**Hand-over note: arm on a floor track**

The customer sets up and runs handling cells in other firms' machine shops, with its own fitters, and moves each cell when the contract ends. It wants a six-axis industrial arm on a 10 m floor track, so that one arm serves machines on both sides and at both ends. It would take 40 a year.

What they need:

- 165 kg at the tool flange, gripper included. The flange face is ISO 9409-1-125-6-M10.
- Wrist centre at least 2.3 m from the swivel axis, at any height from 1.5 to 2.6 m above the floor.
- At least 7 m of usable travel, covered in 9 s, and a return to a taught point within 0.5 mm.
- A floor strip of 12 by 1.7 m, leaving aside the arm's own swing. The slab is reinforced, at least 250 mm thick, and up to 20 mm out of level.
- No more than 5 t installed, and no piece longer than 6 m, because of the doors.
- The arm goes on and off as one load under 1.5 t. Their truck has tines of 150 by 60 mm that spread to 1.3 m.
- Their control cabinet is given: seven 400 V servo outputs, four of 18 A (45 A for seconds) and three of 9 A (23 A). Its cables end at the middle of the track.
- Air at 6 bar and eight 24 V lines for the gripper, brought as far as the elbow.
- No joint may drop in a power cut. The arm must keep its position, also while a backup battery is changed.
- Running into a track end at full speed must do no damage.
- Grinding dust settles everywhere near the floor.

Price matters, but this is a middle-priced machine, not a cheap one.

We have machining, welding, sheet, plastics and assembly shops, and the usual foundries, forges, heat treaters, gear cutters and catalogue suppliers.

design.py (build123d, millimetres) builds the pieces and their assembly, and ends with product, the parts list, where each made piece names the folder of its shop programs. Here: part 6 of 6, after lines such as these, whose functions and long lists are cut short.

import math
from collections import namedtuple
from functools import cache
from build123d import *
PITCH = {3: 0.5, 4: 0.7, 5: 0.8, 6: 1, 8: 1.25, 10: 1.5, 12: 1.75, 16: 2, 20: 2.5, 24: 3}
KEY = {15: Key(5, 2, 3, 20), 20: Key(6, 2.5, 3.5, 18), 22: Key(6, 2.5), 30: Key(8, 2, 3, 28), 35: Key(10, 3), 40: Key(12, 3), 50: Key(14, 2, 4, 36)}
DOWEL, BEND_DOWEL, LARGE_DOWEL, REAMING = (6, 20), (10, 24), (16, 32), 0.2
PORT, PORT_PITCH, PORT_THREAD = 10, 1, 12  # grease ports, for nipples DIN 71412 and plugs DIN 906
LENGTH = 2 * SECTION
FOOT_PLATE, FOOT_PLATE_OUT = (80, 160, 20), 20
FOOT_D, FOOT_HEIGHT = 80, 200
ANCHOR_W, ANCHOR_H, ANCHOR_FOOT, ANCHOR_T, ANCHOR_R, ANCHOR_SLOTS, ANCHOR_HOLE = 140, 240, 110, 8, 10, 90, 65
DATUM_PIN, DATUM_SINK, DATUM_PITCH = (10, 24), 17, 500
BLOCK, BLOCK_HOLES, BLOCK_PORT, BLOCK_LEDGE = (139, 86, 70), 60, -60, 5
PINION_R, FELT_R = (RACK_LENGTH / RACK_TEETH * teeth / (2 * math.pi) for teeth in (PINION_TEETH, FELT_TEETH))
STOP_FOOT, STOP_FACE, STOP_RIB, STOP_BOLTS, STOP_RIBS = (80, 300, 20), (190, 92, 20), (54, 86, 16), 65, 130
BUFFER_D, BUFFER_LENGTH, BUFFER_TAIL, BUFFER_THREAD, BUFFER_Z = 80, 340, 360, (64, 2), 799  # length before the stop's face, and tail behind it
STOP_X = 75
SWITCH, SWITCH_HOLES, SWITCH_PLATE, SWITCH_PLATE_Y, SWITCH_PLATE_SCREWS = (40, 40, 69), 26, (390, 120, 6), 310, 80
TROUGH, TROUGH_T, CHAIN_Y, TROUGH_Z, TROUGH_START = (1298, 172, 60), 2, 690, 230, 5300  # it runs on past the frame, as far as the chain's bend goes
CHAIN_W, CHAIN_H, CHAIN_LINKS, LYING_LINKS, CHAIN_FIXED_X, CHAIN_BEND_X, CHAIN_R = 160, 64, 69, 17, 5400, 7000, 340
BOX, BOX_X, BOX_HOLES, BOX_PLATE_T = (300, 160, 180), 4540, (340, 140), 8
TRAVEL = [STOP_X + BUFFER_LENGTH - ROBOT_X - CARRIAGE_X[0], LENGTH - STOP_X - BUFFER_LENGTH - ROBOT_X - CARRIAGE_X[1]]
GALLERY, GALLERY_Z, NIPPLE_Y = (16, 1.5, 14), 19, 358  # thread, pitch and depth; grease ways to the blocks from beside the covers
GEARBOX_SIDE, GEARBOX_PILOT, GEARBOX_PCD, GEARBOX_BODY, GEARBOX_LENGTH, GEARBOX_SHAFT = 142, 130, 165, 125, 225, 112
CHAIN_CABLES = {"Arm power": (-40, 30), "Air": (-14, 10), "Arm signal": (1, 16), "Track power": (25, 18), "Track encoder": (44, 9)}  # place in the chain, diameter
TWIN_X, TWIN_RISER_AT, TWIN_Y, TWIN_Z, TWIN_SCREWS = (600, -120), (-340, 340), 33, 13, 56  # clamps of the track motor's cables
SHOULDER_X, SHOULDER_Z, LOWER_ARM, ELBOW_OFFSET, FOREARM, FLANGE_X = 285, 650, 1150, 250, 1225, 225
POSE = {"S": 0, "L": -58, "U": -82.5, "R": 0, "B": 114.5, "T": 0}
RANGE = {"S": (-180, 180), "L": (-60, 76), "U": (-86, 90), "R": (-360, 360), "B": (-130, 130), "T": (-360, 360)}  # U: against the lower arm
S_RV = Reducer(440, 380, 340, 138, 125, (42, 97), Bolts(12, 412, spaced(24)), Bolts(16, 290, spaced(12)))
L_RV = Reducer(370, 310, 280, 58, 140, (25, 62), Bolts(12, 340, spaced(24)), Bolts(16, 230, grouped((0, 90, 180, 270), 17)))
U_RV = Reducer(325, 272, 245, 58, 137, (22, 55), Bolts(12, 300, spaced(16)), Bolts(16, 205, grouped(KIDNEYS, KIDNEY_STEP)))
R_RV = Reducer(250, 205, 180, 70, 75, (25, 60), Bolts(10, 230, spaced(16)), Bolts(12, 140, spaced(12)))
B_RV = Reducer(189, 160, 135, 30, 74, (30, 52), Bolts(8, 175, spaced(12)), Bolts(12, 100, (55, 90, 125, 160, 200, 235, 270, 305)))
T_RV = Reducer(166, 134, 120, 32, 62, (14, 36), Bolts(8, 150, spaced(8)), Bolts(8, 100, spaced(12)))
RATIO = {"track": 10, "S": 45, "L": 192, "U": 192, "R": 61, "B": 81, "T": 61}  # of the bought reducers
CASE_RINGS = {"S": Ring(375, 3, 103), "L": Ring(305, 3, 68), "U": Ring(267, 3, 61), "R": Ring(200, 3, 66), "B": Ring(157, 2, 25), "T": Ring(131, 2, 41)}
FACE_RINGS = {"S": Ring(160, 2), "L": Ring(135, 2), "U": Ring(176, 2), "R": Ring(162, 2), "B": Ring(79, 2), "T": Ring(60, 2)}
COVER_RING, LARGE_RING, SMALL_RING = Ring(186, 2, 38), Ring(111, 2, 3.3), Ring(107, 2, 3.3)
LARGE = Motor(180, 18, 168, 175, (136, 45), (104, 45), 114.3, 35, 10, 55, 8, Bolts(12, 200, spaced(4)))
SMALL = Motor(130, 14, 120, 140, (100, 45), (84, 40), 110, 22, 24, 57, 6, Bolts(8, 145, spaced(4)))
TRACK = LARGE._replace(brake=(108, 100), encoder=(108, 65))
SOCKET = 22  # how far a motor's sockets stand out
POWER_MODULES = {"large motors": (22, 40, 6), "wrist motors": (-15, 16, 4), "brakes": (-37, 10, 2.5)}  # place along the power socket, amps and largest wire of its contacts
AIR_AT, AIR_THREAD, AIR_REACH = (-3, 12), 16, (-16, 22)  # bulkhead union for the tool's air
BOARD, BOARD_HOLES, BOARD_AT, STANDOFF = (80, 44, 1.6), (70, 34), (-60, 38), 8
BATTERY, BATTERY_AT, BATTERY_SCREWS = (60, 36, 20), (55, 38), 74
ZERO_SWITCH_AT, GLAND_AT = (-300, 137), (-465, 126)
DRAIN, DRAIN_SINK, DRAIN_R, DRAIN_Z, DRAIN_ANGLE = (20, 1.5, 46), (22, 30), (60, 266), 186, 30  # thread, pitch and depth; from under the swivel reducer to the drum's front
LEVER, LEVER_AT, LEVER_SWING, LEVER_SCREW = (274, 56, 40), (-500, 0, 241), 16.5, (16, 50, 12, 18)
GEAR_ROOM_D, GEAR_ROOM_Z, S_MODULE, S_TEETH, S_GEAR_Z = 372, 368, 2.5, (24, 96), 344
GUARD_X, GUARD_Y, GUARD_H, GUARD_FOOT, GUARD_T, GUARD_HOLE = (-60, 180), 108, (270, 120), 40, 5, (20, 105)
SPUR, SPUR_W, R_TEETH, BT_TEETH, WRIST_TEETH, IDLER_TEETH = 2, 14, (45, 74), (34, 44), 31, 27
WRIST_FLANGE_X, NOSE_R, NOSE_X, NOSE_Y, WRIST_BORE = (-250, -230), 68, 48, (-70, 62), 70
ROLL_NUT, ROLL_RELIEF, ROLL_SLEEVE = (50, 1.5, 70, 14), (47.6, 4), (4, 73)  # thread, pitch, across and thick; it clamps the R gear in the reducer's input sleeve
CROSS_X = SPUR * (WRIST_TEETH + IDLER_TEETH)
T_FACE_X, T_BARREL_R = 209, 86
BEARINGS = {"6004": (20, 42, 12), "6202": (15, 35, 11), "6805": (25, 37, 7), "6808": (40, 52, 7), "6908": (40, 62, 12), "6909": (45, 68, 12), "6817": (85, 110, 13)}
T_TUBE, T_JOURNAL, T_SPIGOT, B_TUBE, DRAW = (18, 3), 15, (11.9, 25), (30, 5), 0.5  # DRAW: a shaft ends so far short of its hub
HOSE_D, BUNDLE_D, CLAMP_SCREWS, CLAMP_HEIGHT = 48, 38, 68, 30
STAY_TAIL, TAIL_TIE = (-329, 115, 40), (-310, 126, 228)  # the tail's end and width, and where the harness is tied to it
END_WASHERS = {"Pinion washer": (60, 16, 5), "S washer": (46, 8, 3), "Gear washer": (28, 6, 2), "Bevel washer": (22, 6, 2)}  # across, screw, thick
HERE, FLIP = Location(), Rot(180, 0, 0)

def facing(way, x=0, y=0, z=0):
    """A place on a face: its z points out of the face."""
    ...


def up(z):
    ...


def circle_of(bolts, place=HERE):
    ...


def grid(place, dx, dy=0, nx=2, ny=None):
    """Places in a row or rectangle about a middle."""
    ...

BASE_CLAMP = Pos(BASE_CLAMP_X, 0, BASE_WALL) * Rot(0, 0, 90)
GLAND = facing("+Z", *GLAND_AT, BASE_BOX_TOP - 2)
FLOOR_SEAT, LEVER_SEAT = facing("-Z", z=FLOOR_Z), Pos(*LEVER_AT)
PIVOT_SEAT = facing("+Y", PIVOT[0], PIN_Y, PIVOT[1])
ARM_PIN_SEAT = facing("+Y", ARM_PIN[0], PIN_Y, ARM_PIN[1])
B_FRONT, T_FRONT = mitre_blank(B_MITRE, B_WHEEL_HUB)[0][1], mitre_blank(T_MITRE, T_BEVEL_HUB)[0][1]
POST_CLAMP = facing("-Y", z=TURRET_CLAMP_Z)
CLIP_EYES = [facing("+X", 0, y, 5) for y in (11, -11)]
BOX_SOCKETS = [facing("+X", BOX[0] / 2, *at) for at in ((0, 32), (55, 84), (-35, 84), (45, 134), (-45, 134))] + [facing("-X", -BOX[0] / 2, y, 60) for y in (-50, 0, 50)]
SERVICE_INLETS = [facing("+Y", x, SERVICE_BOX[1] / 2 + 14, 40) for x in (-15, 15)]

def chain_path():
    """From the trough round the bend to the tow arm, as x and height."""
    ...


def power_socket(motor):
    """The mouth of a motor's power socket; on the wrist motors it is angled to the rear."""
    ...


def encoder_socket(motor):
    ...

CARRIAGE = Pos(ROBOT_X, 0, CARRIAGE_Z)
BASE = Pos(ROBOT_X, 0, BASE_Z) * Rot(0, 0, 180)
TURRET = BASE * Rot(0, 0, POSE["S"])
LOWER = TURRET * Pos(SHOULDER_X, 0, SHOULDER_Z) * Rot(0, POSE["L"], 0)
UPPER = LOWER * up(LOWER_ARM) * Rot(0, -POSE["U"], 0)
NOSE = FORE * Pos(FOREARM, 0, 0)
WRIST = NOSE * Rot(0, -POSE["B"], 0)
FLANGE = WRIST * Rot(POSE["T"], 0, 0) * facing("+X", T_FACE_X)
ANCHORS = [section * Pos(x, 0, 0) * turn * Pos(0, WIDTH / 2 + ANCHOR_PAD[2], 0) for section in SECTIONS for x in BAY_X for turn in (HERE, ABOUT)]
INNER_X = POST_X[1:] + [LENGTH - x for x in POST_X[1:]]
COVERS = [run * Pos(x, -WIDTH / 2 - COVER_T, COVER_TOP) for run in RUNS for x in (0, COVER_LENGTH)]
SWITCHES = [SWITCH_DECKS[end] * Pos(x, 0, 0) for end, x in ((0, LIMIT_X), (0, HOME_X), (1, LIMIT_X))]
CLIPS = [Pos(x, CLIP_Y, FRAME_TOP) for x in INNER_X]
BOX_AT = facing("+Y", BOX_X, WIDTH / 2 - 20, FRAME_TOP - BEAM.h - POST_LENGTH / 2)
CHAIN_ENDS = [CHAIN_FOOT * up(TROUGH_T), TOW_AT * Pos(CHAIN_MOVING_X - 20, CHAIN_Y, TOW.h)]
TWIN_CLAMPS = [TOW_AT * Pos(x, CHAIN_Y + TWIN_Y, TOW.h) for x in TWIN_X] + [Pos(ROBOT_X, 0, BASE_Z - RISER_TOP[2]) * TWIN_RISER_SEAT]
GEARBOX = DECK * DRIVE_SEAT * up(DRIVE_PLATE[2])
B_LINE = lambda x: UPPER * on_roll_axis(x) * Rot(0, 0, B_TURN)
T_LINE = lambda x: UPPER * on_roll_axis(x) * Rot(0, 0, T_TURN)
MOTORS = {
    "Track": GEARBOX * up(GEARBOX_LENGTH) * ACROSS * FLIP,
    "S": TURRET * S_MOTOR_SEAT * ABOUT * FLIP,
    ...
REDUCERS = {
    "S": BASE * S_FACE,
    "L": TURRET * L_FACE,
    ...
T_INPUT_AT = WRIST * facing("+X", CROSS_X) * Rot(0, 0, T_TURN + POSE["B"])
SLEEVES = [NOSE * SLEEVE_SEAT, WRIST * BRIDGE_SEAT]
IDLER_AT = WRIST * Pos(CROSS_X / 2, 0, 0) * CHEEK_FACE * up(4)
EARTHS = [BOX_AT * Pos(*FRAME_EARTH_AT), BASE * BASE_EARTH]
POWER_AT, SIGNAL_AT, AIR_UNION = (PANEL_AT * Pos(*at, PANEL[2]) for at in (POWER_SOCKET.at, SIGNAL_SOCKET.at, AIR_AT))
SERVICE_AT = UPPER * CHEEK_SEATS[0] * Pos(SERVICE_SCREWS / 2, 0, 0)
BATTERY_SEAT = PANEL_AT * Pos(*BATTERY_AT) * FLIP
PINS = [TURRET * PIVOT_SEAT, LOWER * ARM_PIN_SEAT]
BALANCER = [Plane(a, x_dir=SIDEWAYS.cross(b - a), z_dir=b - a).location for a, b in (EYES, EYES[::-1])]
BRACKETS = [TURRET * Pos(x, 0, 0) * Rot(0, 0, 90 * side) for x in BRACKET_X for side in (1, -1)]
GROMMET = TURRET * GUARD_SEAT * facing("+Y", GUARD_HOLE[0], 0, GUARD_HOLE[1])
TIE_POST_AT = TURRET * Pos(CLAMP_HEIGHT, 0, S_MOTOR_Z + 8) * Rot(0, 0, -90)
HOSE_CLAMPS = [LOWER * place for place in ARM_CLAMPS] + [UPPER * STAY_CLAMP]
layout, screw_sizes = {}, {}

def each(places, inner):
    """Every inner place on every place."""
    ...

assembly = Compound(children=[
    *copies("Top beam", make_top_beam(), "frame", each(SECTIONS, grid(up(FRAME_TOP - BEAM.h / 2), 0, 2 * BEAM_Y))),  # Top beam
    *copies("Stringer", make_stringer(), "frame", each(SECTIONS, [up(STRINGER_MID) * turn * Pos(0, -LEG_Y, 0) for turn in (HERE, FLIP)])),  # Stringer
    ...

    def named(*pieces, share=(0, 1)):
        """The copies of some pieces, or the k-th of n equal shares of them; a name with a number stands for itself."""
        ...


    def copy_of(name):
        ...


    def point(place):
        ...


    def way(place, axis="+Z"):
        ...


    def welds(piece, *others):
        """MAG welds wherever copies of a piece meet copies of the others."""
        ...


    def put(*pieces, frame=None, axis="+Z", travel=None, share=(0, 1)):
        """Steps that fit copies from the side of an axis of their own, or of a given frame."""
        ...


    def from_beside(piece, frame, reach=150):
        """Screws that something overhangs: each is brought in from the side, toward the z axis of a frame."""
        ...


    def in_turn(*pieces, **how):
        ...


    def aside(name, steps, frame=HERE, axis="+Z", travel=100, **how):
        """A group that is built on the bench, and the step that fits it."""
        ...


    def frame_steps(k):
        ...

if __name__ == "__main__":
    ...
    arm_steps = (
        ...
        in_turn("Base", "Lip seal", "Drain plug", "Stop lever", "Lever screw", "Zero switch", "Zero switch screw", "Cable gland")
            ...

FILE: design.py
        + [step for k in range(4) for step in aside(f"shipping bracket {k + 1}", in_turn("Bracket web", "Bracket shelf", "Fork pocket", "Lifting eye", frame=HERE, share=(k, 4)), BRACKETS[k], "+X")]
        + [{"put": [name], "path": [list(Vector(way(TURRET, "+X")) * 42), [0, 0, -5], [0, math.copysign(400, copy_of(name).place.position.Y), 0]]}
           for name in sorted(named("Bracket bolt"), key=lambda name: abs(copy_of(name).place.position.Y))])
    into_mesh = dict(path=[[0, 9, 0], [0, 0, 150]])
    order = (
        aside("near frame", frame_steps(0)) + aside("far frame", frame_steps(1), axis="+X") + in_turn("Splice dowel", "Splice bolt", "Splice nut")
        + [step for k, place in enumerate(ANCHORS, 1) for step in aside(f"anchor {k}", in_turn(f"Anchor bracket-{k}", f"Anchor plate-{k}"), place, "+Y")]
        + in_turn("Anchor bracket screw", "Floor anchor", "Datum pin", *named("Guide rail", "Short guide rail"), "Rail screw", *named("Rack", "Short rack"), "Rack screw", "Cable clip", "Clip screw")
        + [step for k in (2, 1, 0) for step in put("Guide block", axis="-X", travel=3000, share=(k, 3))]
        + aside("carriage", put("Carriage plate") + put("Striker", "Switch cam", axis="-Z") + in_turn("Striker screw", "Cam screw", "Gallery plug", "Block nipple")) + put("Block screw")
        + [step for k in range(2) for step in aside(f"end stop {k + 1}", in_turn("Stop foot", "Stop face", "Stop rib", frame=HERE, share=(k, 2)))] + in_turn("Stop bolt", "Stop nut") + put("Buffer", travel=BUFFER_TAIL + 20)
        + aside("track drive", put("Drive plate") + put("Gearbox housing", "Gearbox adapter", "Gearbox output", "Gearbox sun", travel=130) + put("Gearbox screw", travel=240)
                + put("Pinion", axis="-Z", travel=100) + in_turn("Pinion washer", "Pinion bolt"), **into_mesh)
        + in_turn("Drive plate screw", "Jack block", "Jack block screw")
        + [step for k in range(2) for step in aside(f"jack screw {k + 1}", put("Jack screw", share=(k, 2)) + put("Jack nut", axis="-Z", travel=70, share=(k, 2)), axis="+Y")]
        + put(*(f"Track motor {part}" for part in ("stator", "rotor", "brake", "encoder")), axis="-Z") + put("Track motor screw")
        + [{"put": named("Lubricator", "Felt pinion"), **into_mesh}] + put("Lubricator screw")
        + put("Riser dowel", share=(0, 2)) + aside("riser", in_turn("Riser foot", *named("Riser wall"), "Riser top") + in_turn("Tray arm", "Outrigger", axis="+X") + put("Tow arm", travel=20))
        + put("Riser bolt", travel=280) + put("Riser dowel", share=(1, 2))
        + aside("tray", in_turn("Cable tray", "Tray cleat")) + put("Tray screw")
        + aside("arm", arm_steps) + from_beside("Base bolt", BASE, 200) + put("Switch plate", frame=HERE)
        + in_turn("Switch plate screw", "Track switch", "Track switch screw", "Junction box") + from_beside("Box screw", BOX_AT, 40) + in_turn("Earth screw-1", "Chain trough", "Trough screw")
        + in_turn(*(f"Rail cover-{n}" for n in (2, 3, 5, 8)), axis="-Y", travel=200)
        + [step for k, n in enumerate((1, 4, 6, 7), 1) for step in aside(f"rail cover {k}", in_turn(f"Rail cover-{n}", f"Cover end-{k}"), COVERS[n - 1], "-Y", 200)]
        + put("Rail cover screw") + put("Roller stand", "Roller") + put("Roller stand screw")
        + put("Energy chain lower run", "Energy chain", "Chain end") + in_turn("Chain foot screw", "Chain foot nut", "Chain head screw", "Twin clamp", "Twin clamp screw"))

    def hinge(name, on, place, axis="+Z", moves=None, **more):
        return {"name": name, "type": "hinge", "on": on, "moves": moves or name, "at": point(place), "axis": way(place, axis), **more}

    def arm_axis(name, on, moves, place, axis):
        return hinge(name, on, place, axis, moves, range=[end - POSE[name] for end in RANGE[name]])

    def geared(follows, drive, ratio, *between, **more):
        return {"follows": follows, "drive": drive, "ratio": ratio, "between": between, **more}

    def balancer_reach(angle):
        """From the balancer's lower eye to its upper one, with the lower arm at an angle."""
        return (Pos(SHOULDER_X, 0, SHOULDER_Z) * Rot(0, angle, 0) * ARM_PIN_SEAT).position - PIVOT_SEAT.position

    drawn, reaches = balancer_reach(POSE["L"]), [balancer_reach(angle) for angle in range(RANGE["L"][0], RANGE["L"][1] + 1)]
    strokes = [reach.length - drawn.length for reach in reaches]
    swings = [math.degrees(math.atan2(reach.X, reach.Z) - math.atan2(drawn.X, drawn.Z)) for reach in reaches]

    ORANGE, BLUE, OCHRE, BLACK, STEEL = "#d9562a paint", "#3f6fb2 paint", "#b8964a paint", "#26282a paint", "steel"
    S235, GEAR_STEEL = "mild steel S235", "case-hardening steel 16MnCr5"

    def made(material, finish, *pieces):
        return {piece: {"folder": piece.lower().replace(" ", "_"), "material": material, "finish": finish} for piece in pieces}

    def unit(title, finish, parts, material="steel"):
        """A bought unit: each part with its grams, or with its grams and its threads."""
        rows = {piece: row if isinstance(row, tuple) else (row, []) for piece, row in parts.items()}
        return {piece: {"bought": title, "finish": finish, "material": material, "grams": grams, "threads": listed} for piece, (grams, listed) in rows.items()}

    def threads(places, size, depth, male=False, pitch=None):
        return [{"male": male, "d": size, "pitch": pitch or PITCH[size], "from": point(place), "to": point(place * up(-depth))} for place in each([HERE], places)]

    def reducer(axis, torque, moment, spec, case_grams, carrier_grams, finish=BLUE, **inputs):
        title = "hollow " * (axis in "SR") + f"cycloidal reducer, {spec.outer} across, {RATIO[axis]}:1, {torque} N m, with seal and main bearings for a moment of {moment} N m, twice that in a stop"
        case = threads(circle_of(spec.case_bolts, up(spec.flange[1])), spec.case_bolts.size, spec.flange[1] - spec.flange[0]) if axis in "LR" else []
        carrier = [] if axis == "B" else threads(circle_of(spec.hub_bolts, FLIP), spec.hub_bolts.size, 2 * spec.hub_bolts.size)
        return {**unit(title, finish, {f"{axis} reducer case": (case_grams, case)}), **unit(title, STEEL, {f"{axis} reducer carrier": (carrier_grams, carrier), **inputs})}

    def servo(kind, title, spec, grams, rear=BLACK):
        return {**unit(title, BLACK, {f"{kind} motor stator": grams[0]}), **unit(title, STEEL, {f"{kind} motor rotor": (grams[1], threads(up(spec.tip), spec.screw, 22))}),
                **unit(title, rear, {f"{kind} motor brake": grams[2], f"{kind} motor encoder": grams[3]})}

    PLANETARY = "planetary gearbox 142, 10:1, 370 N m, 9.4 kN radial, 3 arcmin"
    pieces = {
        **made(S235, ORANGE, "Top beam", "Stringer", "Post", "Lower cross tube", "Upper cross tube", "Anchor pad", "Beam cap", "Stringer cap", "Foot plate", "Splice plate", "Rail seat", "Left rail seat", "Rack seat",
               "Trough arm", "Box plate", "Anchor bracket", "Anchor plate", "Rail cover", "Cover end", "Stop foot", "Stop face", "Stop rib", "Switch plate", "Chain trough", "Carriage plate", "Striker", "Switch cam",
               "Drive plate", "Jack block", "Riser foot", "Riser wall", "Riser top", "Tray arm", "Outrigger", "Cable tray", "Tray cleat", "Tow arm"),
        **made("structural steel S355", ORANGE, "End cross tube", "Crush tube"),
        **made(S235, OCHRE, "Bracket web", "Bracket shelf", "Fork pocket", "Lifting eye"),
        **made(S235, BLACK, "Harness rail", "Elbow stay", "Harness guard", "Tie post"),
        **made(S235, BLUE, "Connector panel", "Arm cover", "Base floor"),
        **made(S235, "blackened steel", *END_WASHERS, "Neck retainer", "Gear retainer"),
        **made("ductile iron", BLUE, "Base", "Turret", "Lower arm", "Wrist base"),
        **made("aluminium A356", BLUE, "Elbow casing", "Forearm", "Wrist housing"),
        **made("aluminium 6061-T6", BLUE, "Motor plate", "Gear cover", "Bend cover", "Rail post"),
        **made(GEAR_STEEL, STEEL, "Pinion", "S pinion", "R pinion", "Wrist pinion", "R gear", "B gear", "T gear", "Wrist gear", "Idler gear", "B bevel shaft", "B bevel wheel", "T bevel", "Cross shaft"),
        **made("steel C45", STEEL, "Rack", "Short rack", "B drive tube", "T drive shaft", "Rear shaft end", "Front shaft end", "Shaft sleeve", "Short sleeve", "Pressure ring", "Bearing spacer", "Idler pin", "Cable tube"),
        **made("steel C45", BLUE, "Nose sleeve", "Nose cap", "Balancer cap"),
        **made(GEAR_STEEL, BLUE, "Balancer pin"),
        **made("alloy steel 42CrMo4", BLUE, "Stop pin", "Swivel stop pin"),
        **made("structural steel S355", BLUE, "Stop lever"),
        **made("steel C45", "yellow zinc steel", "Tool flange"),
        **made("FR4", "green", "Battery board"),
        **{name: {"bought": f"{standard} M{size}x{length}", "finish": "blackened steel"} for name, (standard, size, length) in screw_sizes.items()},
        **{name: {"bought": f"ISO4032 M{size}"} for name, size in (("Foot nut", 20), ("Splice nut", 16), ("Stop nut", 16), ("Jack nut", 10), ("Chain foot nut", 6))},
        **{f"Bearing {size} {ring} ring": {"bought": f"BEARING {size}" if sizes[0] <= 25 else f"sealed ball bearing {size}, clearance C3", "material": "steel", "finish": STEEL} for size, sizes in BEARINGS.items() for ring in ("inner", "outer")},
        **unit("dog point set screw ISO 4028 M6x10", "blackened steel", {"B gear set screw": (1.5, threads(up(7), 6, 7, male=True))}),
        **unit("self-locking slotted nut GUK M50x1.5", "zinc steel", {"R gear nut": (160, threads(up(ROLL_NUT[3]), ROLL_NUT[0], ROLL_NUT[3], pitch=ROLL_NUT[1]))}),
        "Circlip": {"bought": "circlip DIN 471 40x1.75", "material": "spring steel", "finish": "blackened steel", "flexible": True},
        "Snap ring": {"bought": "snap ring circlip WR 40", "material": "spring steel", "finish": "blackened steel", "flexible": True},
        **servo("Track", "AC servo motor 400 V 4.4 kW, 28.4 N m at 18 A, 71 peak, 3000 rpm, with 24 V brake and absolute encoder", TRACK, (14500, 5500, 3500, 800), "#55585a paint"),
        **servo("Large", "AC servo motor 400 V 4.4 kW, 28.4 N m at 18 A, 71 peak, 4000 rpm, with 24 V brake and absolute encoder", LARGE, (14500, 5500, 3500, 600)),
        **servo("Wrist", "AC servo motor 400 V 1.8 kW, 11.5 N m at 9 A, 28.7 peak, 4000 rpm, with 24 V brake and absolute encoder", SMALL, (5500, 2300, 1600, 400)),
        **reducer("S", 3100, 20500, S_RV, 34000, 45000, "#2f4f85 paint", **{"S centre gear": 9000}),
        **reducer("L", 4400, 8800, L_RV, 22000, 44000, **{"L input gear": 2500}),
        **reducer("U", 4900, 7000, U_RV, 19000, 38000, **{"U input gear": 1400}),
        **reducer("R", 1170, 3900, R_RV, 8000, 10500, **{"R input sleeve": 950}),
        **reducer("B", 1000, 1700, B_RV, 4500, 6500, **{"B input shaft": (480, threads(up(B_FRONT - NOSE_Y[1] + 0.5) * FLIP, 6, 14))}),
        **reducer("T", 600, 1100, T_RV, 2600, 4400, **{"T input shaft": (280, threads(up(T_FACE_X - CROSS_X - T_FRONT - 0.5), 6, 14))}),
        **unit(PLANETARY, STEEL, {"Gearbox housing": 6500, "Gearbox sun": 1300, "Gearbox output": (4200, threads(up(-GEARBOX_SHAFT) * FLIP, 16, 36))}),
        **unit(PLANETARY, BLACK, {"Gearbox adapter": (2500, threads(circle_of(LARGE.bolts, up(GEARBOX_LENGTH)), 12, 24))}),
        **unit("gas spring balancer 25 kN, stroke 220, with sealed needle bearing eyes", BLUE, {"Balancer cylinder": 14000, "Balancer rod": 6500}),
        **unit("profile guide rail, size 45, 3990 long, ends ground for butting", STEEL, {"Guide rail": 41500}),
        **unit("profile guide rail, size 45, 1890 long, ends ground for butting", STEEL, {"Short guide rail": 19700}),
        **unit("chain support roller 80 x 176 on its stand", "zinc steel", {"Roller stand": 1700}),
        **unit("chain support roller 80 x 176 on its stand", "black plastic", {"Roller": 950}, "PA6"),
        **unit("linear guide ball block, size 45, with sealed grease port on top", STEEL, {"Guide block": (2750, threads(grid(up(BLOCK[2]), BLOCK_HOLES, BLOCK_HOLES), 10, 20))}),
        **unit("levelling foot M20, disc 80", "zinc steel", {"Levelling foot": (1150, threads(up(FOOT_HEIGHT), 20, 145, male=True))}),
        **unit("serrated flange bolt DIN 6921 M12x20", "zinc steel", {"Anchor bracket screw": (42, threads(HERE, 12, 20, male=True))}),
        **unit("serrated flange bolt DIN 6921 M12x30", "zinc steel", {"Drive plate screw": (50, threads(HERE, 12, 30, male=True))}),
        **unit("anchor bolt M16 with nut and washer", "yellow zinc steel", {"Floor anchor": (120, threads(HERE, 16, ANCHOR_T, male=True))}),
        **unit("hydraulic buffer M64x2 with collar and spring return, stroke 300, 2.2 kJ from 1 m/s at 10 kN at most", BLACK, {"Buffer": (8000, threads(HERE, BUFFER_THREAD[0], STOP_FACE[2], True, BUFFER_THREAD[1]))}),
        **unit("polyurethane tube 60 x 44, 48 long, 95 Shore A", "#3f6fb2 rubber", {"Stop pad": 75}, "rubber"),
        **unit("sintered bronze bush ISO 2795 18 x 22 x 18", "bronze", {"Steady bush": 15}, "sintered bronze"),
        **unit("edge grommet for a 70 bore", "black rubber", {"Tube grommet": 15}, "rubber"),
        **unit("inductive switch 40 x 40, 24 V, 15 mm reach, normally closed", "#a9c4e2 plastic", {"Track switch": 140}, "PBT-GF30"),
        **unit("inductive switch 40 x 40, 24 V, 30 mm reach, normally open", "black plastic", {"Zero switch": 140}, "PBT-GF30"),  # the turret's lugs pass 17 over it, and check the S encoder
        **unit("rack lubricator with 125 ml cartridge and felt pinion", ORANGE, {"Lubricator": 900}),
        **unit("rack lubricator with 125 ml cartridge and felt pinion", "grey felt", {"Felt pinion": 60}, "felt"),
        **unit("energy chain 160 x 64, bend radius 340, with dividers and end brackets", "black plastic", {"Energy chain": 15600, "Energy chain lower run": 5300, "Chain end": 500}, "PA6-GF30"),
        **unit("junction box 300 x 180 x 160, IP65, wired and piped from its inlets (24B, 10B, M40, M17, M12, air 10, earth stud M8) to its eight outlets", "light grey paint", {"Junction box": 4500}),
        **unit("screw-down twin cable clip 5", "black plastic", {"Cable clip": 2}, "PA6"),
        **unit(f"hinged conduit clamp {HOSE_D} with foot", "zinc steel", {"Hose clamp": 300}),
        **unit(f"hinged cable clamp {BUNDLE_D} with tapped foot", "zinc steel", {"Base clamp": (270, threads(grid(up(6), CLAMP_SCREWS), 6, 6))}),
        **unit(f"hinged cable clamp {BUNDLE_D} with foot", "zinc steel", {"Turret clamp": 270}),
        **unit("twin cable clamp 18 + 9", "black plastic", {"Twin clamp": 30}, "PA6"),
        **unit("cable gland M10 x 1.5", "black plastic", {"Cable gland": (3, threads(HERE, 10, 8, male=True))}, "PA6"),
        **unit(f"split conduit grommet {HOSE_D}", "black rubber", {"Conduit grommet": 20}, "rubber"),
        **unit("heavy-duty bulkhead socket 24B, 500 V, modules 3 x 4-pole 40 A, 2 x 6-pole 16 A, 12-pole 10 A", "grey paint", {"Power socket": 420}, "aluminium"),
        **unit("heavy-duty bulkhead socket 10B, 42-pole 10 A", "grey paint", {"Signal socket": 220}, "aluminium"),
        **unit("push-in bulkhead union M16 for hose 10", "nickel brass", {"Air union": (45, threads(HERE, AIR_THREAD, 8, male=True))}, "brass"),
        **unit("tool service box with G3/8 air coupling and 8-pole socket", BLACK, {"Service box": 380}, "aluminium"),
        **unit("lithium backup battery 3.6 V in holder", "black plastic", {"Battery": 70}, "ABS"),
        **unit("hexagon spacer M3 x 8, male-female", "brass", {"Standoff": (2, threads(HERE, 3, 4.5, male=True) + threads(up(STANDOFF), 3, 6))}, "brass"),
        **unit("grease nipple DIN 71412 M10x1", "zinc steel", dict.fromkeys(("Grease nipple", "Block nipple"), (10, threads(HERE, PORT, 8, True, PORT_PITCH)))),
        **unit("taper screw plug DIN 906 M10x1", "zinc steel", {"Grease plug": (4, threads(up(-0.5), PORT, 8, True, PORT_PITCH))}),
        **unit("taper screw plug DIN 906 M16x1.5", "zinc steel", {"Gallery plug": (12, threads(up(-0.5), GALLERY[0], 10, True, GALLERY[1]))}),
        **unit("taper screw plug DIN 906 M20x1.5", "zinc steel", {"Drain plug": (20, threads(up(-0.5), DRAIN[0], 10, True, DRAIN[1]))}),
        **unit("breather valve M10x1 with cap", BLUE, {"Breather": (60, threads(HERE, PORT, 8, True, PORT_PITCH))}),
        **unit("shoulder screw ISO 7379 16 x 50, M12", "blackened steel", {"Lever screw": (125, threads(HERE, *LEVER_SCREW[2:], male=True))}),
        **{name: {"bought": f"parallel key DIN 6885 A {KEY[d].width}x{KEY[d].seat + KEY[d].proud:g}x{KEY[d].length}", "material": "steel", "finish": STEEL}
           for name, d in (("Key", T_JOURNAL), ("Wrist gear key", 20), ("Tube key", B_TUBE[0]), ("R gear key", 50))},
        **unit("shim ring 20 x 25, 0.3 to 0.7 thick", STEEL, {"Shim": 1}),
        **unit("shaft seal 80 x 100 x 10", "black rubber", {"Lip seal": 40}, "rubber NBR"),
        **{name: {"bought": f"ORING {ring.bore}x{ring.cord}", "material": "rubber NBR"}
           for name, ring in [("Bend cover ring", COVER_RING), ("Large motor seal", LARGE_RING), ("Wrist motor seal", SMALL_RING),
                              *((f"{axis} {part} ring", table[axis]) for part, table in (("case", CASE_RINGS), ("carrier", FACE_RINGS)) for axis in table)]},
        **{name: {"bought": f"ISO2338 {d}x{length}"} for name, (d, length) in (("Dowel", DOWEL), ("Bend dowel", BEND_DOWEL), ("Datum pin", DATUM_PIN), ("Splice dowel", LARGE_DOWEL), ("Riser dowel", LARGE_DOWEL))},
    }
    pieces["Floor anchor"]["hosted"] = True  # its stud goes on into the cell's foundation
    pieces["Foot plate"]["threads"] = threads(up(FOOT_PLATE[2]), 20, FOOT_PLATE[2])
    # Bearings that are pressed at both rings are bought with clearance C3
    pressed = [("6805", 1, "T gear-1"), ("6805", 2, "T bevel-1"), ("6805", 3, "T bevel-1"), ("6808", 1, "B gear-1", "R gear-1"),
               ("6908", 1, "B bevel shaft-1"), ("6909", 1, "B bevel shaft-1"), *(("6004", k + 1, f"Cross shaft-{k // 2 + 1}", ("Shaft sleeve-1", "Short sleeve-1")[k // 2]) for k in range(4)),
               ("6817", 1, "Shaft sleeve-1", "Wrist housing-1"), ("6202", 1, "Idler pin-1", "Idler gear-1")]
    keyed = zip(named("R gear key", "Tube key", "Key", "Wrist gear key", "Wrist gear"), ["R gear-1", *2 * ["B drive tube-1"], *named("Rear shaft end", "Front shaft end", "Cross shaft", "B input shaft", "Cross shaft")])
    bodies = {}
    for name in named(*layout):
        bodies.setdefault(copy_of(name).body, []).append(name)

    # Supplies, all from the controller's cabinet, whose cables end in the junction box:
    #   seven amplifier outputs of 400 V: 18 A each for track, S, L and U (45 A for seconds), and 9 A each for R, B and T (23 A)
    #   24 V, 7 A for the brakes, with one output each; 24 V, 0.2 A for the four switches; 5 V, 1 A for the encoders
    #   3.6 V from the battery in the base, through a fuse on the battery board, keeps the arm's encoders counting
    #   for the tool: air at 6 bar, and eight cores for 24 V, 1 A each, which end in the service box on the elbow casing
    # The arm's motors, brakes and encoders are reached by the arm power and arm signal cables and the arm harness, the track's by its own two cables.
    # In the power socket S, L and U each have a 4-pole 40 A module, R, B and T share the two 6-pole 16 A modules, and the six brakes have the 10 A module.
    # All that shares a bundle with the phases is insulated for 600 V; encoder, backup and tool circuits lie in screened cables, whose screens end on the connector panel.
    # Each motor has its earth core, and the frame and the arm's base each have an earth screw on bare metal. Breakers and overload trips are the cabinet's.
    # Both overtravel switches lie in the cabinet's stop circuit with the stop buttons, which cuts the amplifiers and drops the brakes.
    def plug(on, kind, place, **more):
        return {"on": on, "by": kind, "at": point(place), "out": way(place), "row": way(place, "+X"), **more}

    def hold(place, axis, **how):
        return {**how, "at": point(place), "along": way(place, axis)}

    def via(frame, *spots):
        return [point(frame * Pos(*spot)) for spot in spots]

    def motor_plugs(axis):
        kind, spec, k = ("Track", TRACK, 1) if axis == "Track" else ("Large", LARGE, "SLU".find(axis) + 1) if axis in "SLU" else ("Wrist", SMALL, "RBT".find(axis) + 1)
        return {f"{axis} power": plug(f"{kind} motor stator-{k}", "M23 6" if spec is SMALL else "M40 6", MOTORS[axis] * power_socket(spec), keyed="by length and a marked sleeve"),
                f"{axis} encoder": plug(f"{kind} motor encoder-{k}", "M17 8", MOTORS[axis] * encoder_socket(spec), keyed="by length and a marked sleeve")}

    def motor_wires(k, axis):
        modules, size, amps = ("large motors", 6, 18) if axis in "SLU" else ("wrist motors", 2.5, 9)
        phases = (f"{axis}_U", "red", amps), (f"{axis}_V", "white", amps), (f"{axis}_W", "black", amps), ("PE", "green-yellow", 0)
        return ([[net, f"{modules}.{4 * (k % 3) + pin}", f"{axis} power.{pin}", f"{size} mm2 {colour} flex 600 V", current] for pin, (net, colour, current) in enumerate(phases, 1)]
                + [[f"{axis}_BRAKE{sign}", f"brakes.{2 * k + pin}", f"{axis} power.{pin + 4}", f"0.5 mm2 {colour} flex 600 V", 1] for pin, sign, colour in ((1, "+", "yellow"), (2, "-", "blue"))])

    def backup_cable(k, axis):
        return {"kind": "2x0.25 screened 600 V robot cable", "d": 4.7, "from": "backup", "to": f"{axis} encoder",
                "cores": [[net, str(2 * k + pin), str(pin + 4), colour, 0.001] for pin, net, colour in ((1, f"BAT_{axis}", "orange"), (2, "GND", "grey"))]}

    def encoder_cable(k, axis):
        cores = (("5V", "red", 0.15), ("0V", "black", 0.15), ("DATA+", "blue", 0.01), ("DATA-", "white", 0.01))
        return {"kind": "4x0.25 screened 600 V robot cable", "d": 5.3, "from": "signal", "to": f"{axis} encoder",
                "cores": [[f"{axis}_{net}", str(4 * k + pin), str(pin), colour, amps] for pin, (net, colour, amps) in enumerate(cores, 1)]}

    def switch_cable(start, first=1):
        cores = (("+24V", 1, "brown"), ("0V", 3, "blue"), ("SWITCH", 4, "black"))
        return {"kind": "3x0.34 sensor cable", "d": 4.7, "from": start, "to": "switch", "cores": [[net, str(first + k), str(pin), colour, 0.05] for k, (net, pin, colour) in enumerate(cores)]}

    def sleeved(*route, cover="black sleeve"):
        return {"via": list(route), "cover": cover}

    def switch_plug(name):
        return plug(name, "M12 4", copy_of(name).place * facing("+X", SWITCH[0] / 2 + 12, 0, 20), keyed="by length and a marked sleeve", fitted_in_place=True)

    def socket_back(socket, place, amps, mm2):
        return plug("Connector panel-1", "heavy-duty 48", place * up(-14) * FLIP, drawn=socket, amps=amps, mm2=mm2, fitted_in_place=True, keyed=CODED)

    def earth_ring(k, side):
        return {"on": f"Earth screw-{k}", "by": "ring M6", "at": point(EARTHS[k - 1]), "out": way(EARTHS[k - 1], side), "row": way(EARTHS[k - 1])}

    CONDUIT, MOTOR_CONDUIT, CODED = "grey conduit 36", "conduit 16", "by coding pins"
    # Three quarters of a turn lie loose on the base's floor, and wind up or open as the turret turns
    swivel_loop = via(BASE, (-230, -30, 42), (-130, -150, 30), (40, -200, 30), (180, -90, 30), (170, 80, 30), (40, 150, 32), (-40, 90, 45), (-15, 20, 95), (0, 0, 170), (0, 0, 330))
    tool_cable = {"kind": "8x0.34 screened 600 V robot cable", "d": 7.3, "from": "signal", "to": "tool",
                  "cores": [[f"TOOL{pin}", str(27 + pin), str(pin), colour, 1] for pin, colour in enumerate(("white", "brown", "green", "yellow", "grey", "pink", "blue", "red"), 1)]}

    arm_harness = {
        "name": "Arm", "after": "Stay clamp screw-2",
        "ends": {**{name: socket_back("Power socket-1", POWER_AT * Pos(x, 0, 0), *rating) for name, (x, *rating) in POWER_MODULES.items()}, "signal": socket_back("Signal socket-1", SIGNAL_AT, 10, 2.5),
                 "air": plug("Air union-1", "fitting", AIR_UNION * up(AIR_REACH[0]) * FLIP), "tool air": plug("Service box-1", "fitting", SERVICE_AT * SERVICE_INLETS[0]),
                 "tool": plug("Service box-1", "M12 8", SERVICE_AT * SERVICE_INLETS[1]),
                 **{name: end for axis in "SLURBT" for name, end in motor_plugs(axis).items()},
                 "switch": switch_plug("Zero switch-1"), "backup": {"board": "Battery board-1", "ref": "J3", "fitted_in_place": True}, "earth": earth_ring(2, "+X")},
        "holds": {"base": hold(BASE * BASE_CLAMP * up(CLAMP_HEIGHT), "-Y", by="Base clamp-1"), "gland": hold(BASE * GLAND * up(8), "+Z", by="Cable gland-1"),
                  "turret": hold(TIE_POST_AT * POST_CLAMP * up(CLAMP_HEIGHT), "+Y", by="Turret clamp-1"),
                  "guard": hold(GROMMET * up(GUARD_T / 2), "+Z", by="Conduit grommet-1"),
                  **{name: hold(HOSE_CLAMPS[k] * up(CLAMP_HEIGHT), "-Y", by=f"Hose clamp-{k + 1}") for k, name in enumerate(("low", "high", "elbow"))},
                  "tail": hold(UPPER * Pos(*TAIL_TIE), "-Y", tie="Elbow stay-1"), "fork": hold(UPPER * Pos(-310, 70, 215), "-Y")},
        "runs": [*(sleeved(name, 280, "base") for name in POWER_MODULES), sleeved("signal", 280, "base"), sleeved("backup", 290, "base"), ["large motors", 170, "earth"], ["air", 280, "base"],
                 ["signal", 330, *via(BASE, (*GLAND_AT, 170)), "gland", 115, *via(BASE, (GLAND_AT[0] + 20, GLAND_AT[1], 280)), "switch"],
                 sleeved("base", 1500, *swivel_loop, "turret", cover="black braid"),
                 sleeved("turret", 695, *via(TURRET, (-25, -60, 520), (-120, -150, 540), (-380, -120, 547)), "S power", cover=MOTOR_CONDUIT),
                 sleeved("turret", 575, *via(TURRET, (-25, 20, 560), (-130, 95, 630), (-290, 80, 660)), "S encoder"),
                 sleeved("turret", 475, *via(TURRET, (-10, -80, 560), (-10, -230, 640)), "L power", cover=MOTOR_CONDUIT),
                 sleeved("turret", 620, *via(TURRET, (-10, -90, 570), (20, -340, 640)), "L encoder"),
                 sleeved("turret", 150, "guard"),
                 sleeved("guard", 860, *via(TURRET, (115, 360, 455), (240, 400, 520), (275, 350, 640), (190, 290, 712)), "low", cover=CONDUIT),
                 sleeved("low", 272, "high", cover=CONDUIT),
                 sleeved("high", 925, *via(LOWER, (-35, 265, 820), (-60, 275, 1000), (-10, 275, 1150), (110, 260, 1220)), "elbow", cover=CONDUIT),
                 sleeved("elbow", 405, *via(UPPER, (-50, 232, 295), (-130, 205, 305), (-260, 180, 265)), "tail", 58, "fork"),
                 *(sleeved("fork", length, f"{axis} power", cover=MOTOR_CONDUIT) for axis, length in zip("URBT", (555, 300, 270, 185))),
                 *(sleeved("fork", length, f"{axis} encoder") for axis, length in zip("URBT", (675, 205, 200, 75))),
                 ["fork", 500, "tool air"], ["fork", 530, "tool"]],
        "wires": [wire for k, axis in enumerate("SLURBT") for wire in motor_wires(k, axis)] + [["PE", "large motors.13", "earth.1", "6 mm2 green-yellow flex", 0]],
        "cables": [cable(k, axis) for k, axis in enumerate("SLURBT") for cable in (encoder_cable, backup_cable)]
        + [switch_cable("signal", 25), tool_cable, {"kind": "PU hose 10x6.5", "d": 10, "from": "air", "to": "tool air"}],
    }
    battery_lead = {
        "name": "Battery", "after": "Battery screw-2",
        "ends": {"cell": plug("Battery-1", "lead", BATTERY_SEAT * facing("-X", -BATTERY[0] / 2, 0, 14)), "board": {"board": "Battery board-1", "ref": "J1"}},
        "runs": [["cell", 75, "board"]],
        "wires": [["CELL1", "cell.1", "board.1", "AWG24 red", 0.01], ["GND", "cell.2", "board.2", "AWG24 black", 0.01]],
    }

    frame_earth = {
        "name": "Frame earth", "after": "Earth screw-1",
        "ends": {"box": plug("Junction box-1", "lead", BOX_AT * facing("+Y", 0, BOX[2] / 2, 20)), "frame": earth_ring(1, "-X")},
        "runs": [["box", 125, "frame"]],
        "wires": [["PE", "box.1", "frame.1", "6 mm2 green-yellow flex", 0]],
    }

    def chain_cable(name, kind, amps, socket, plug_kind, end, first, *route):
        """A cable from the junction box through the energy chain to the carriage."""
        y, d = CHAIN_CABLES[name]
        bend = [point(Pos(spot.X, CHAIN_Y + y, spot.Y)) for spot in (chain_path() @ (k / 24) for k in range(1, 24))]
        clamps = {f"clamp {k}": hold(place * Pos(0, y - TWIN_Y, TWIN_Z), "+X", by=f"Twin clamp-{k}") for k, place in enumerate(TWIN_CLAMPS, 1) if f"clamp {k}" in route}
        return {"name": name, "ends": {"box": plug("Junction box-1", plug_kind, BOX_AT * BOX_SOCKETS[socket] * up(SOCKET), keyed=CODED), "end": end},
                "holds": {**{spot: hold(CHAIN_ENDS[k] * Pos(0, y, CHAIN_H / 2), "+X", by=f"Chain end-{k + 1}") for k, spot in enumerate(("fixed", "moving"))}, **clamps},
                "runs": [["box", first, "fixed"], {"via": ["fixed", round(chain_path().length + 40), *bend, "moving"], "chain": True}, ["moving", *route, "end"]],
                "cables": [{"kind": kind, "d": d, "from": "box", "to": "end", **({"amps": amps} if amps else {})}]}

    def switch_lead(k, socket, eye, clips, first, *last):
        """A cable from the junction box along the cross tubes to a switch."""
        eyes = {f"clip {n}": hold(CLIPS[n - 1] * CLIP_EYES[eye], "+Z", by=f"Cable clip-{n}") for n in clips}
        spans = [item for a, b in zip(clips, clips[1:]) for item in (abs(INNER_X[a - 1] - INNER_X[b - 1]) + 1, f"clip {b}")]
        inward = via(BOX_AT * BOX_SOCKETS[socket], (0, 80, 120), (0, 190, 90))
        return {"name": f"Switch {k}", "after": "Box screw-4",
                "ends": {"box": plug("Junction box-1", "M12 4", BOX_AT * BOX_SOCKETS[socket] * up(SOCKET), keyed="by a marked sleeve"), "switch": switch_plug(f"Track switch-{k}")},
                "holds": eyes, "runs": [["box", first, *inward, f"clip {clips[0]}", *spans, *last, "switch"]], "cables": [switch_cable("box")]}

    track_plugs = {name: {**end, "exit": [0, 0, -1]} for name, end in motor_plugs("Track").items()}  # angled, so that the cables hang close behind the motor
    along_arm, round_edge = (422, "clamp 1", 721, "clamp 2"), via(TWIN_CLAMPS[2], (150, 85, 16))
    harnesses = [
        arm_harness, battery_lead, frame_earth,
        chain_cable("Arm power", "600 V screened power chain cable", 18, 0, "heavy-duty 48", plug("Power socket-1", "heavy-duty 48", POWER_AT * up(26), amps=40, keyed=CODED), 670, 940),
        chain_cable("Air", "PU hose 10x6.5", 0, 1, "fitting", plug("Air union-1", "fitting", AIR_UNION * up(AIR_REACH[1])), 710, 935),
        chain_cable("Arm signal", "screened signal chain cable", 1, 2, "heavy-duty 48", plug("Signal socket-1", "heavy-duty 48", SIGNAL_AT * up(26), amps=10, keyed=CODED), 680, 830),
        chain_cable("Track power", "600 V screened servo chain cable", 18, 3, "M40 6", track_plugs["Track power"], 620, *along_arm, 490, "clamp 3", 665, *round_edge),
        chain_cable("Track encoder", "screened encoder chain cable", 0.2, 4, "M17 8", track_plugs["Track encoder"], 690, *along_arm, 520, "clamp 3", 785, *round_edge),
        switch_lead(1, 5, 0, (5, 4, 3, 2, 1), 590, 485, *via(SWITCHES[1], (0, 40, 12))), switch_lead(2, 6, 1, (5, 4, 3, 2, 1), 640, 295), switch_lead(3, 7, 1, (6, 12, 11, 10, 9, 8, 7), 1030, 480),
    ]
    product = {
        "name": "Six-axis 165 kg robot on a 10 m seventh-axis track",
        "yearly": 40,
        "pieces": pieces,
        "bodies": bodies,
        # Cap screws are class 12.9, and all screws of arm and carriage go in with threadlocker; motor plate, gear cover, nose cap, sleeves and cable tube lie on flange sealant.
        "joins": welds("Stringer", "Lower cross tube", "Foot plate", "Post", "Stringer cap", "Trough arm", "Box plate", "Anchor pad") + welds("Splice plate", "Post")
        + welds("Anchor bracket", "Anchor plate") + welds("Crush tube", "End cross tube") + welds("Outrigger", "Riser wall", "Tray arm", "Tow arm")
        + welds("Top beam", "Post", "Upper cross tube", "End cross tube", "Rail seat", "Left rail seat", "Rack seat", "Beam cap", "Box plate", "Trough arm") + welds("Rack seat", "Upper cross tube", "End cross tube")
        + welds("Cover end", "Rail cover") + welds("Tray cleat", "Cable tray") + welds("Stop foot", "Stop face", "Stop rib") + welds("Stop face", "Stop rib") + welds("Riser wall", "Riser foot", "Riser wall", "Riser top", "Tray arm")
        + welds("Bracket shelf", "Bracket web", "Fork pocket") + welds("Lifting eye", "Fork pocket") + [[a, b, "glue"] for a, b in zip(named("Stop pad", "Tube grommet"), named("Swivel stop pin", "Stop pin", "Cable tube"))]
        + [[end, "T drive shaft-1", "solder"] for end in named("Rear shaft end", "Front shaft end")]  # silver braze, by torch
        + [[a, b, "press"] for a, b in (("Lip seal-1", "Base-1"), ("T gear-1", "Rear shaft end-1"), ("T bevel-1", "Front shaft end-1"), ("Steady bush-1", "B bevel shaft-1"),
                                          ("Bend dowel-1", "Wrist base-1"), ("Dowel-5", "T reducer carrier-1"), *keyed)]
        + [[a, b, "press"] for a, b in zip(named("Splice dowel", "Riser dowel"), named("Splice plate")[:4] + 2 * ["Carriage plate-1"] + 2 * ["Riser top-1"])]
        + [[pin, bar, "press"] for k, bar in enumerate(named("Rail seat", "Left rail seat", "Rack seat")) for pin in named("Datum pin", share=(k, 6))]
        + [[f"Bearing {size} {ring} ring-{k}", mate, "press"] for size, k, *mates in pressed for ring, mate in zip(("inner", "outer"), mates)],
        "joints": [
            {"name": "track", "type": "slide", "on": "frame", "moves": "carriage", "at": point(CARRIAGE), "axis": [1, 0, 0], "range": TRAVEL},
            arm_axis("S", "carriage", "turret", REDUCERS["S"], "+Z"),
            arm_axis("L", "turret", "lower arm", LOWER, "+Y"),
            arm_axis("U", "lower arm", "upper arm", UPPER, "-Y"),
            arm_axis("R", "upper arm", "forearm", REDUCERS["R"], "+Z"),
            arm_axis("B", "forearm", "wrist", NOSE, "-Y"),
            arm_axis("T", "wrist", "flange", FLANGE, "+Z"),
            hinge("pinion", "carriage", GEARBOX), hinge("track rotor", "carriage", GEARBOX * up(GEARBOX_LENGTH)), hinge("felt pinion", "carriage", copy_of("Felt pinion-1").place),
            hinge("S input", "turret", REDUCERS["S"]), hinge("R input", "upper arm", REDUCERS["R"]),
            *(hinge(f"{axis} rotor", "turret" if axis in "SL" else "upper arm", MOTORS[axis]) for axis in "SLURBT"),
            hinge("B input", "forearm", REDUCERS["B"]), hinge("B shaft", "forearm", B_LINE(FOREARM)), hinge("T shaft", "forearm", T_LINE(FOREARM)),
            hinge("first cross shaft", "forearm", SLEEVES[0]), hinge("idler", "wrist", IDLER_AT), hinge("second cross shaft", "wrist", SLEEVES[1]), hinge("T input", "wrist", T_INPUT_AT),
            *(hinge(copy.body, "frame", copy.place) for copy in layout["Roller"]),
            hinge("stop lever", "carriage", BASE * LEVER_SEAT, range=[-LEVER_SWING, LEVER_SWING]),
            hinge("balancer", "turret", BALANCER[0], "+Y", range=[min(swings), max(swings)]),
            {"name": "balancer rod", "type": "slide", "on": "balancer", "moves": "balancer rod", "at": point(BALANCER[1]), "axis": way(BALANCER[0]), "range": [min(strokes), max(strokes)]},
        ],
        "loops": [{"between": ["balancer rod", "lower arm"], "at": point(BALANCER[1]), "axis": way(PINS[1])}],
        # The arm's ranges are the controller's; the padded stop pins of S, L and U meet about 2 degrees past them, and so are not listed
        "stops": [{"joint": "track", "at": TRAVEL[0], "between": ["Striker-1", "Buffer-1"]}, {"joint": "track", "at": TRAVEL[1], "between": ["Striker-2", "Buffer-2"]},
                  *({"joint": "stop lever", "at": side * LEVER_SWING, "between": ["Stop lever-1", "Base-1"]} for side in (-1, 1))],
        "followers": [{"joint": "stop lever", "between": ["Stop lever-1", "Stop pad-1"], "pushed": True}],
        "couples": [
            geared("pinion", "track", -math.degrees(1 / PINION_R), "Pinion-1", "Rack-2"),
            geared("felt pinion", "track", -math.degrees(1 / FELT_R), "Felt pinion-1", "Rack-3"),
            geared("track rotor", "pinion", RATIO["track"], "Gearbox sun-1", "Gearbox output-1", unit=True),
            geared("S input", "S", -RATIO["S"], "S centre gear-1", "S reducer carrier-1", unit=True),
            geared("S rotor", "S input", S_TEETH[1] / S_TEETH[0], "S pinion-1", "S centre gear-1"),
            geared("L rotor", "L", RATIO["L"], "L input gear-1", "L reducer case-1", unit=True),
            geared("U rotor", "U", RATIO["U"], "U input gear-1", "U reducer carrier-1", unit=True),
            geared("R input", "R", RATIO["R"], "R input sleeve-1", "R reducer case-1", unit=True),
            geared("R rotor", "R input", -R_TEETH[1] / R_TEETH[0], "R pinion-1", "R gear-1"),
            geared("B input", "B", RATIO["B"], "B input shaft-1", "B reducer case-1", unit=True),
            geared("B shaft", "B input", 1, "B bevel shaft-1", "B bevel wheel-1"),
            geared("B rotor", "B shaft", -BT_TEETH[1] / BT_TEETH[0], "Wrist pinion-1", "B gear-1"),
            geared("T input", "T", RATIO["T"], "T input shaft-1", "T reducer carrier-1", unit=True),
            geared("second cross shaft", "T input", -1, "Cross shaft-2", "T bevel-2"),
            geared("idler", "second cross shaft", -WRIST_TEETH / IDLER_TEETH, "Idler gear-1", "Wrist gear-2"),
            geared("first cross shaft", "idler", -IDLER_TEETH / WRIST_TEETH, "Wrist gear-1", "Idler gear-1"),
            geared("T shaft", "first cross shaft", -1, "T bevel-1", "Cross shaft-1"),
            geared("T rotor", "T shaft", -BT_TEETH[1] / BT_TEETH[0], "Wrist pinion-2", "T gear-1"),
        ],
        # Ratings stay within motor torque x ratio x efficiency (0.8, and 0.97 on the track); where reducer or screws bear less, the amplifier is set to that. The track's is set to 4000 N, for its buffers.
        # The peaks are for light loads, short reach and emergency stops. With 165 kg at full reach the controller ramps U at 3 rad/s2 (4700 N m) and S at 1.9 rad/s2 (4600 N m),
        # which keeps the main bearings of R under their 3900 N m and those of L under their 8800.
        "drives": [{"joint": joint, "by": [f"{kind} motor stator-{k}", f"{kind} motor rotor-{k}"], "rated": rated, "peak": peak, "speed": speed, "brake": True, **({"with": also} if also else {})}
                   for joint, kind, k, rated, peak, speed, also in (
                       ("track", "Track", 1, 4000, 4000, 1000, None), ("S", "Large", 1, 3100, 7750, 110, None), ("L", "Large", 2, 4350, 10900, 110, None), ("U", "Large", 3, 4350, 7800, 110, None),
                       ("R", "Wrist", 1, 920, 2300, 175, None), ("B", "Wrist", 2, 920, 2200, 150, "R"), ("T", "Wrist", 3, 490, 1200, 240, "B"))],
        "tools": [{"on": "Tool flange-1", "at": point(WRIST * Pos(FLANGE_X, 0, 0)), "payload_kg": 165}],
        "stands": False,
        "mounted": named("Anchor bracket"),
        "part_of": "robot cell on a concrete foundation",
        "harnesses": harnesses,
        "order": order,
        "show": [
            {"move": {"L": 55, "U": 70, "B": -150, "S": 45, "track": -700}, "seconds": 1.5},
            {"move": {"L": 95, "U": 85, "B": -170, "S": 90, "T": 90}, "seconds": 1},
            {"move": {"L": 45, "U": 80, "B": -190, "S": 0, "R": 90, "track": 1900}, "seconds": 3},
            {"move": {"L": 95, "U": 85, "B": -170, "S": -90, "R": 0, "T": -180, "track": 2800}, "seconds": 1.5},
        ],
        "spec": {"grams": 4300000, "size": [LENGTH + 2 * (BUFFER_TAIL - STOP_X), None, None], "volts": 400},
    }
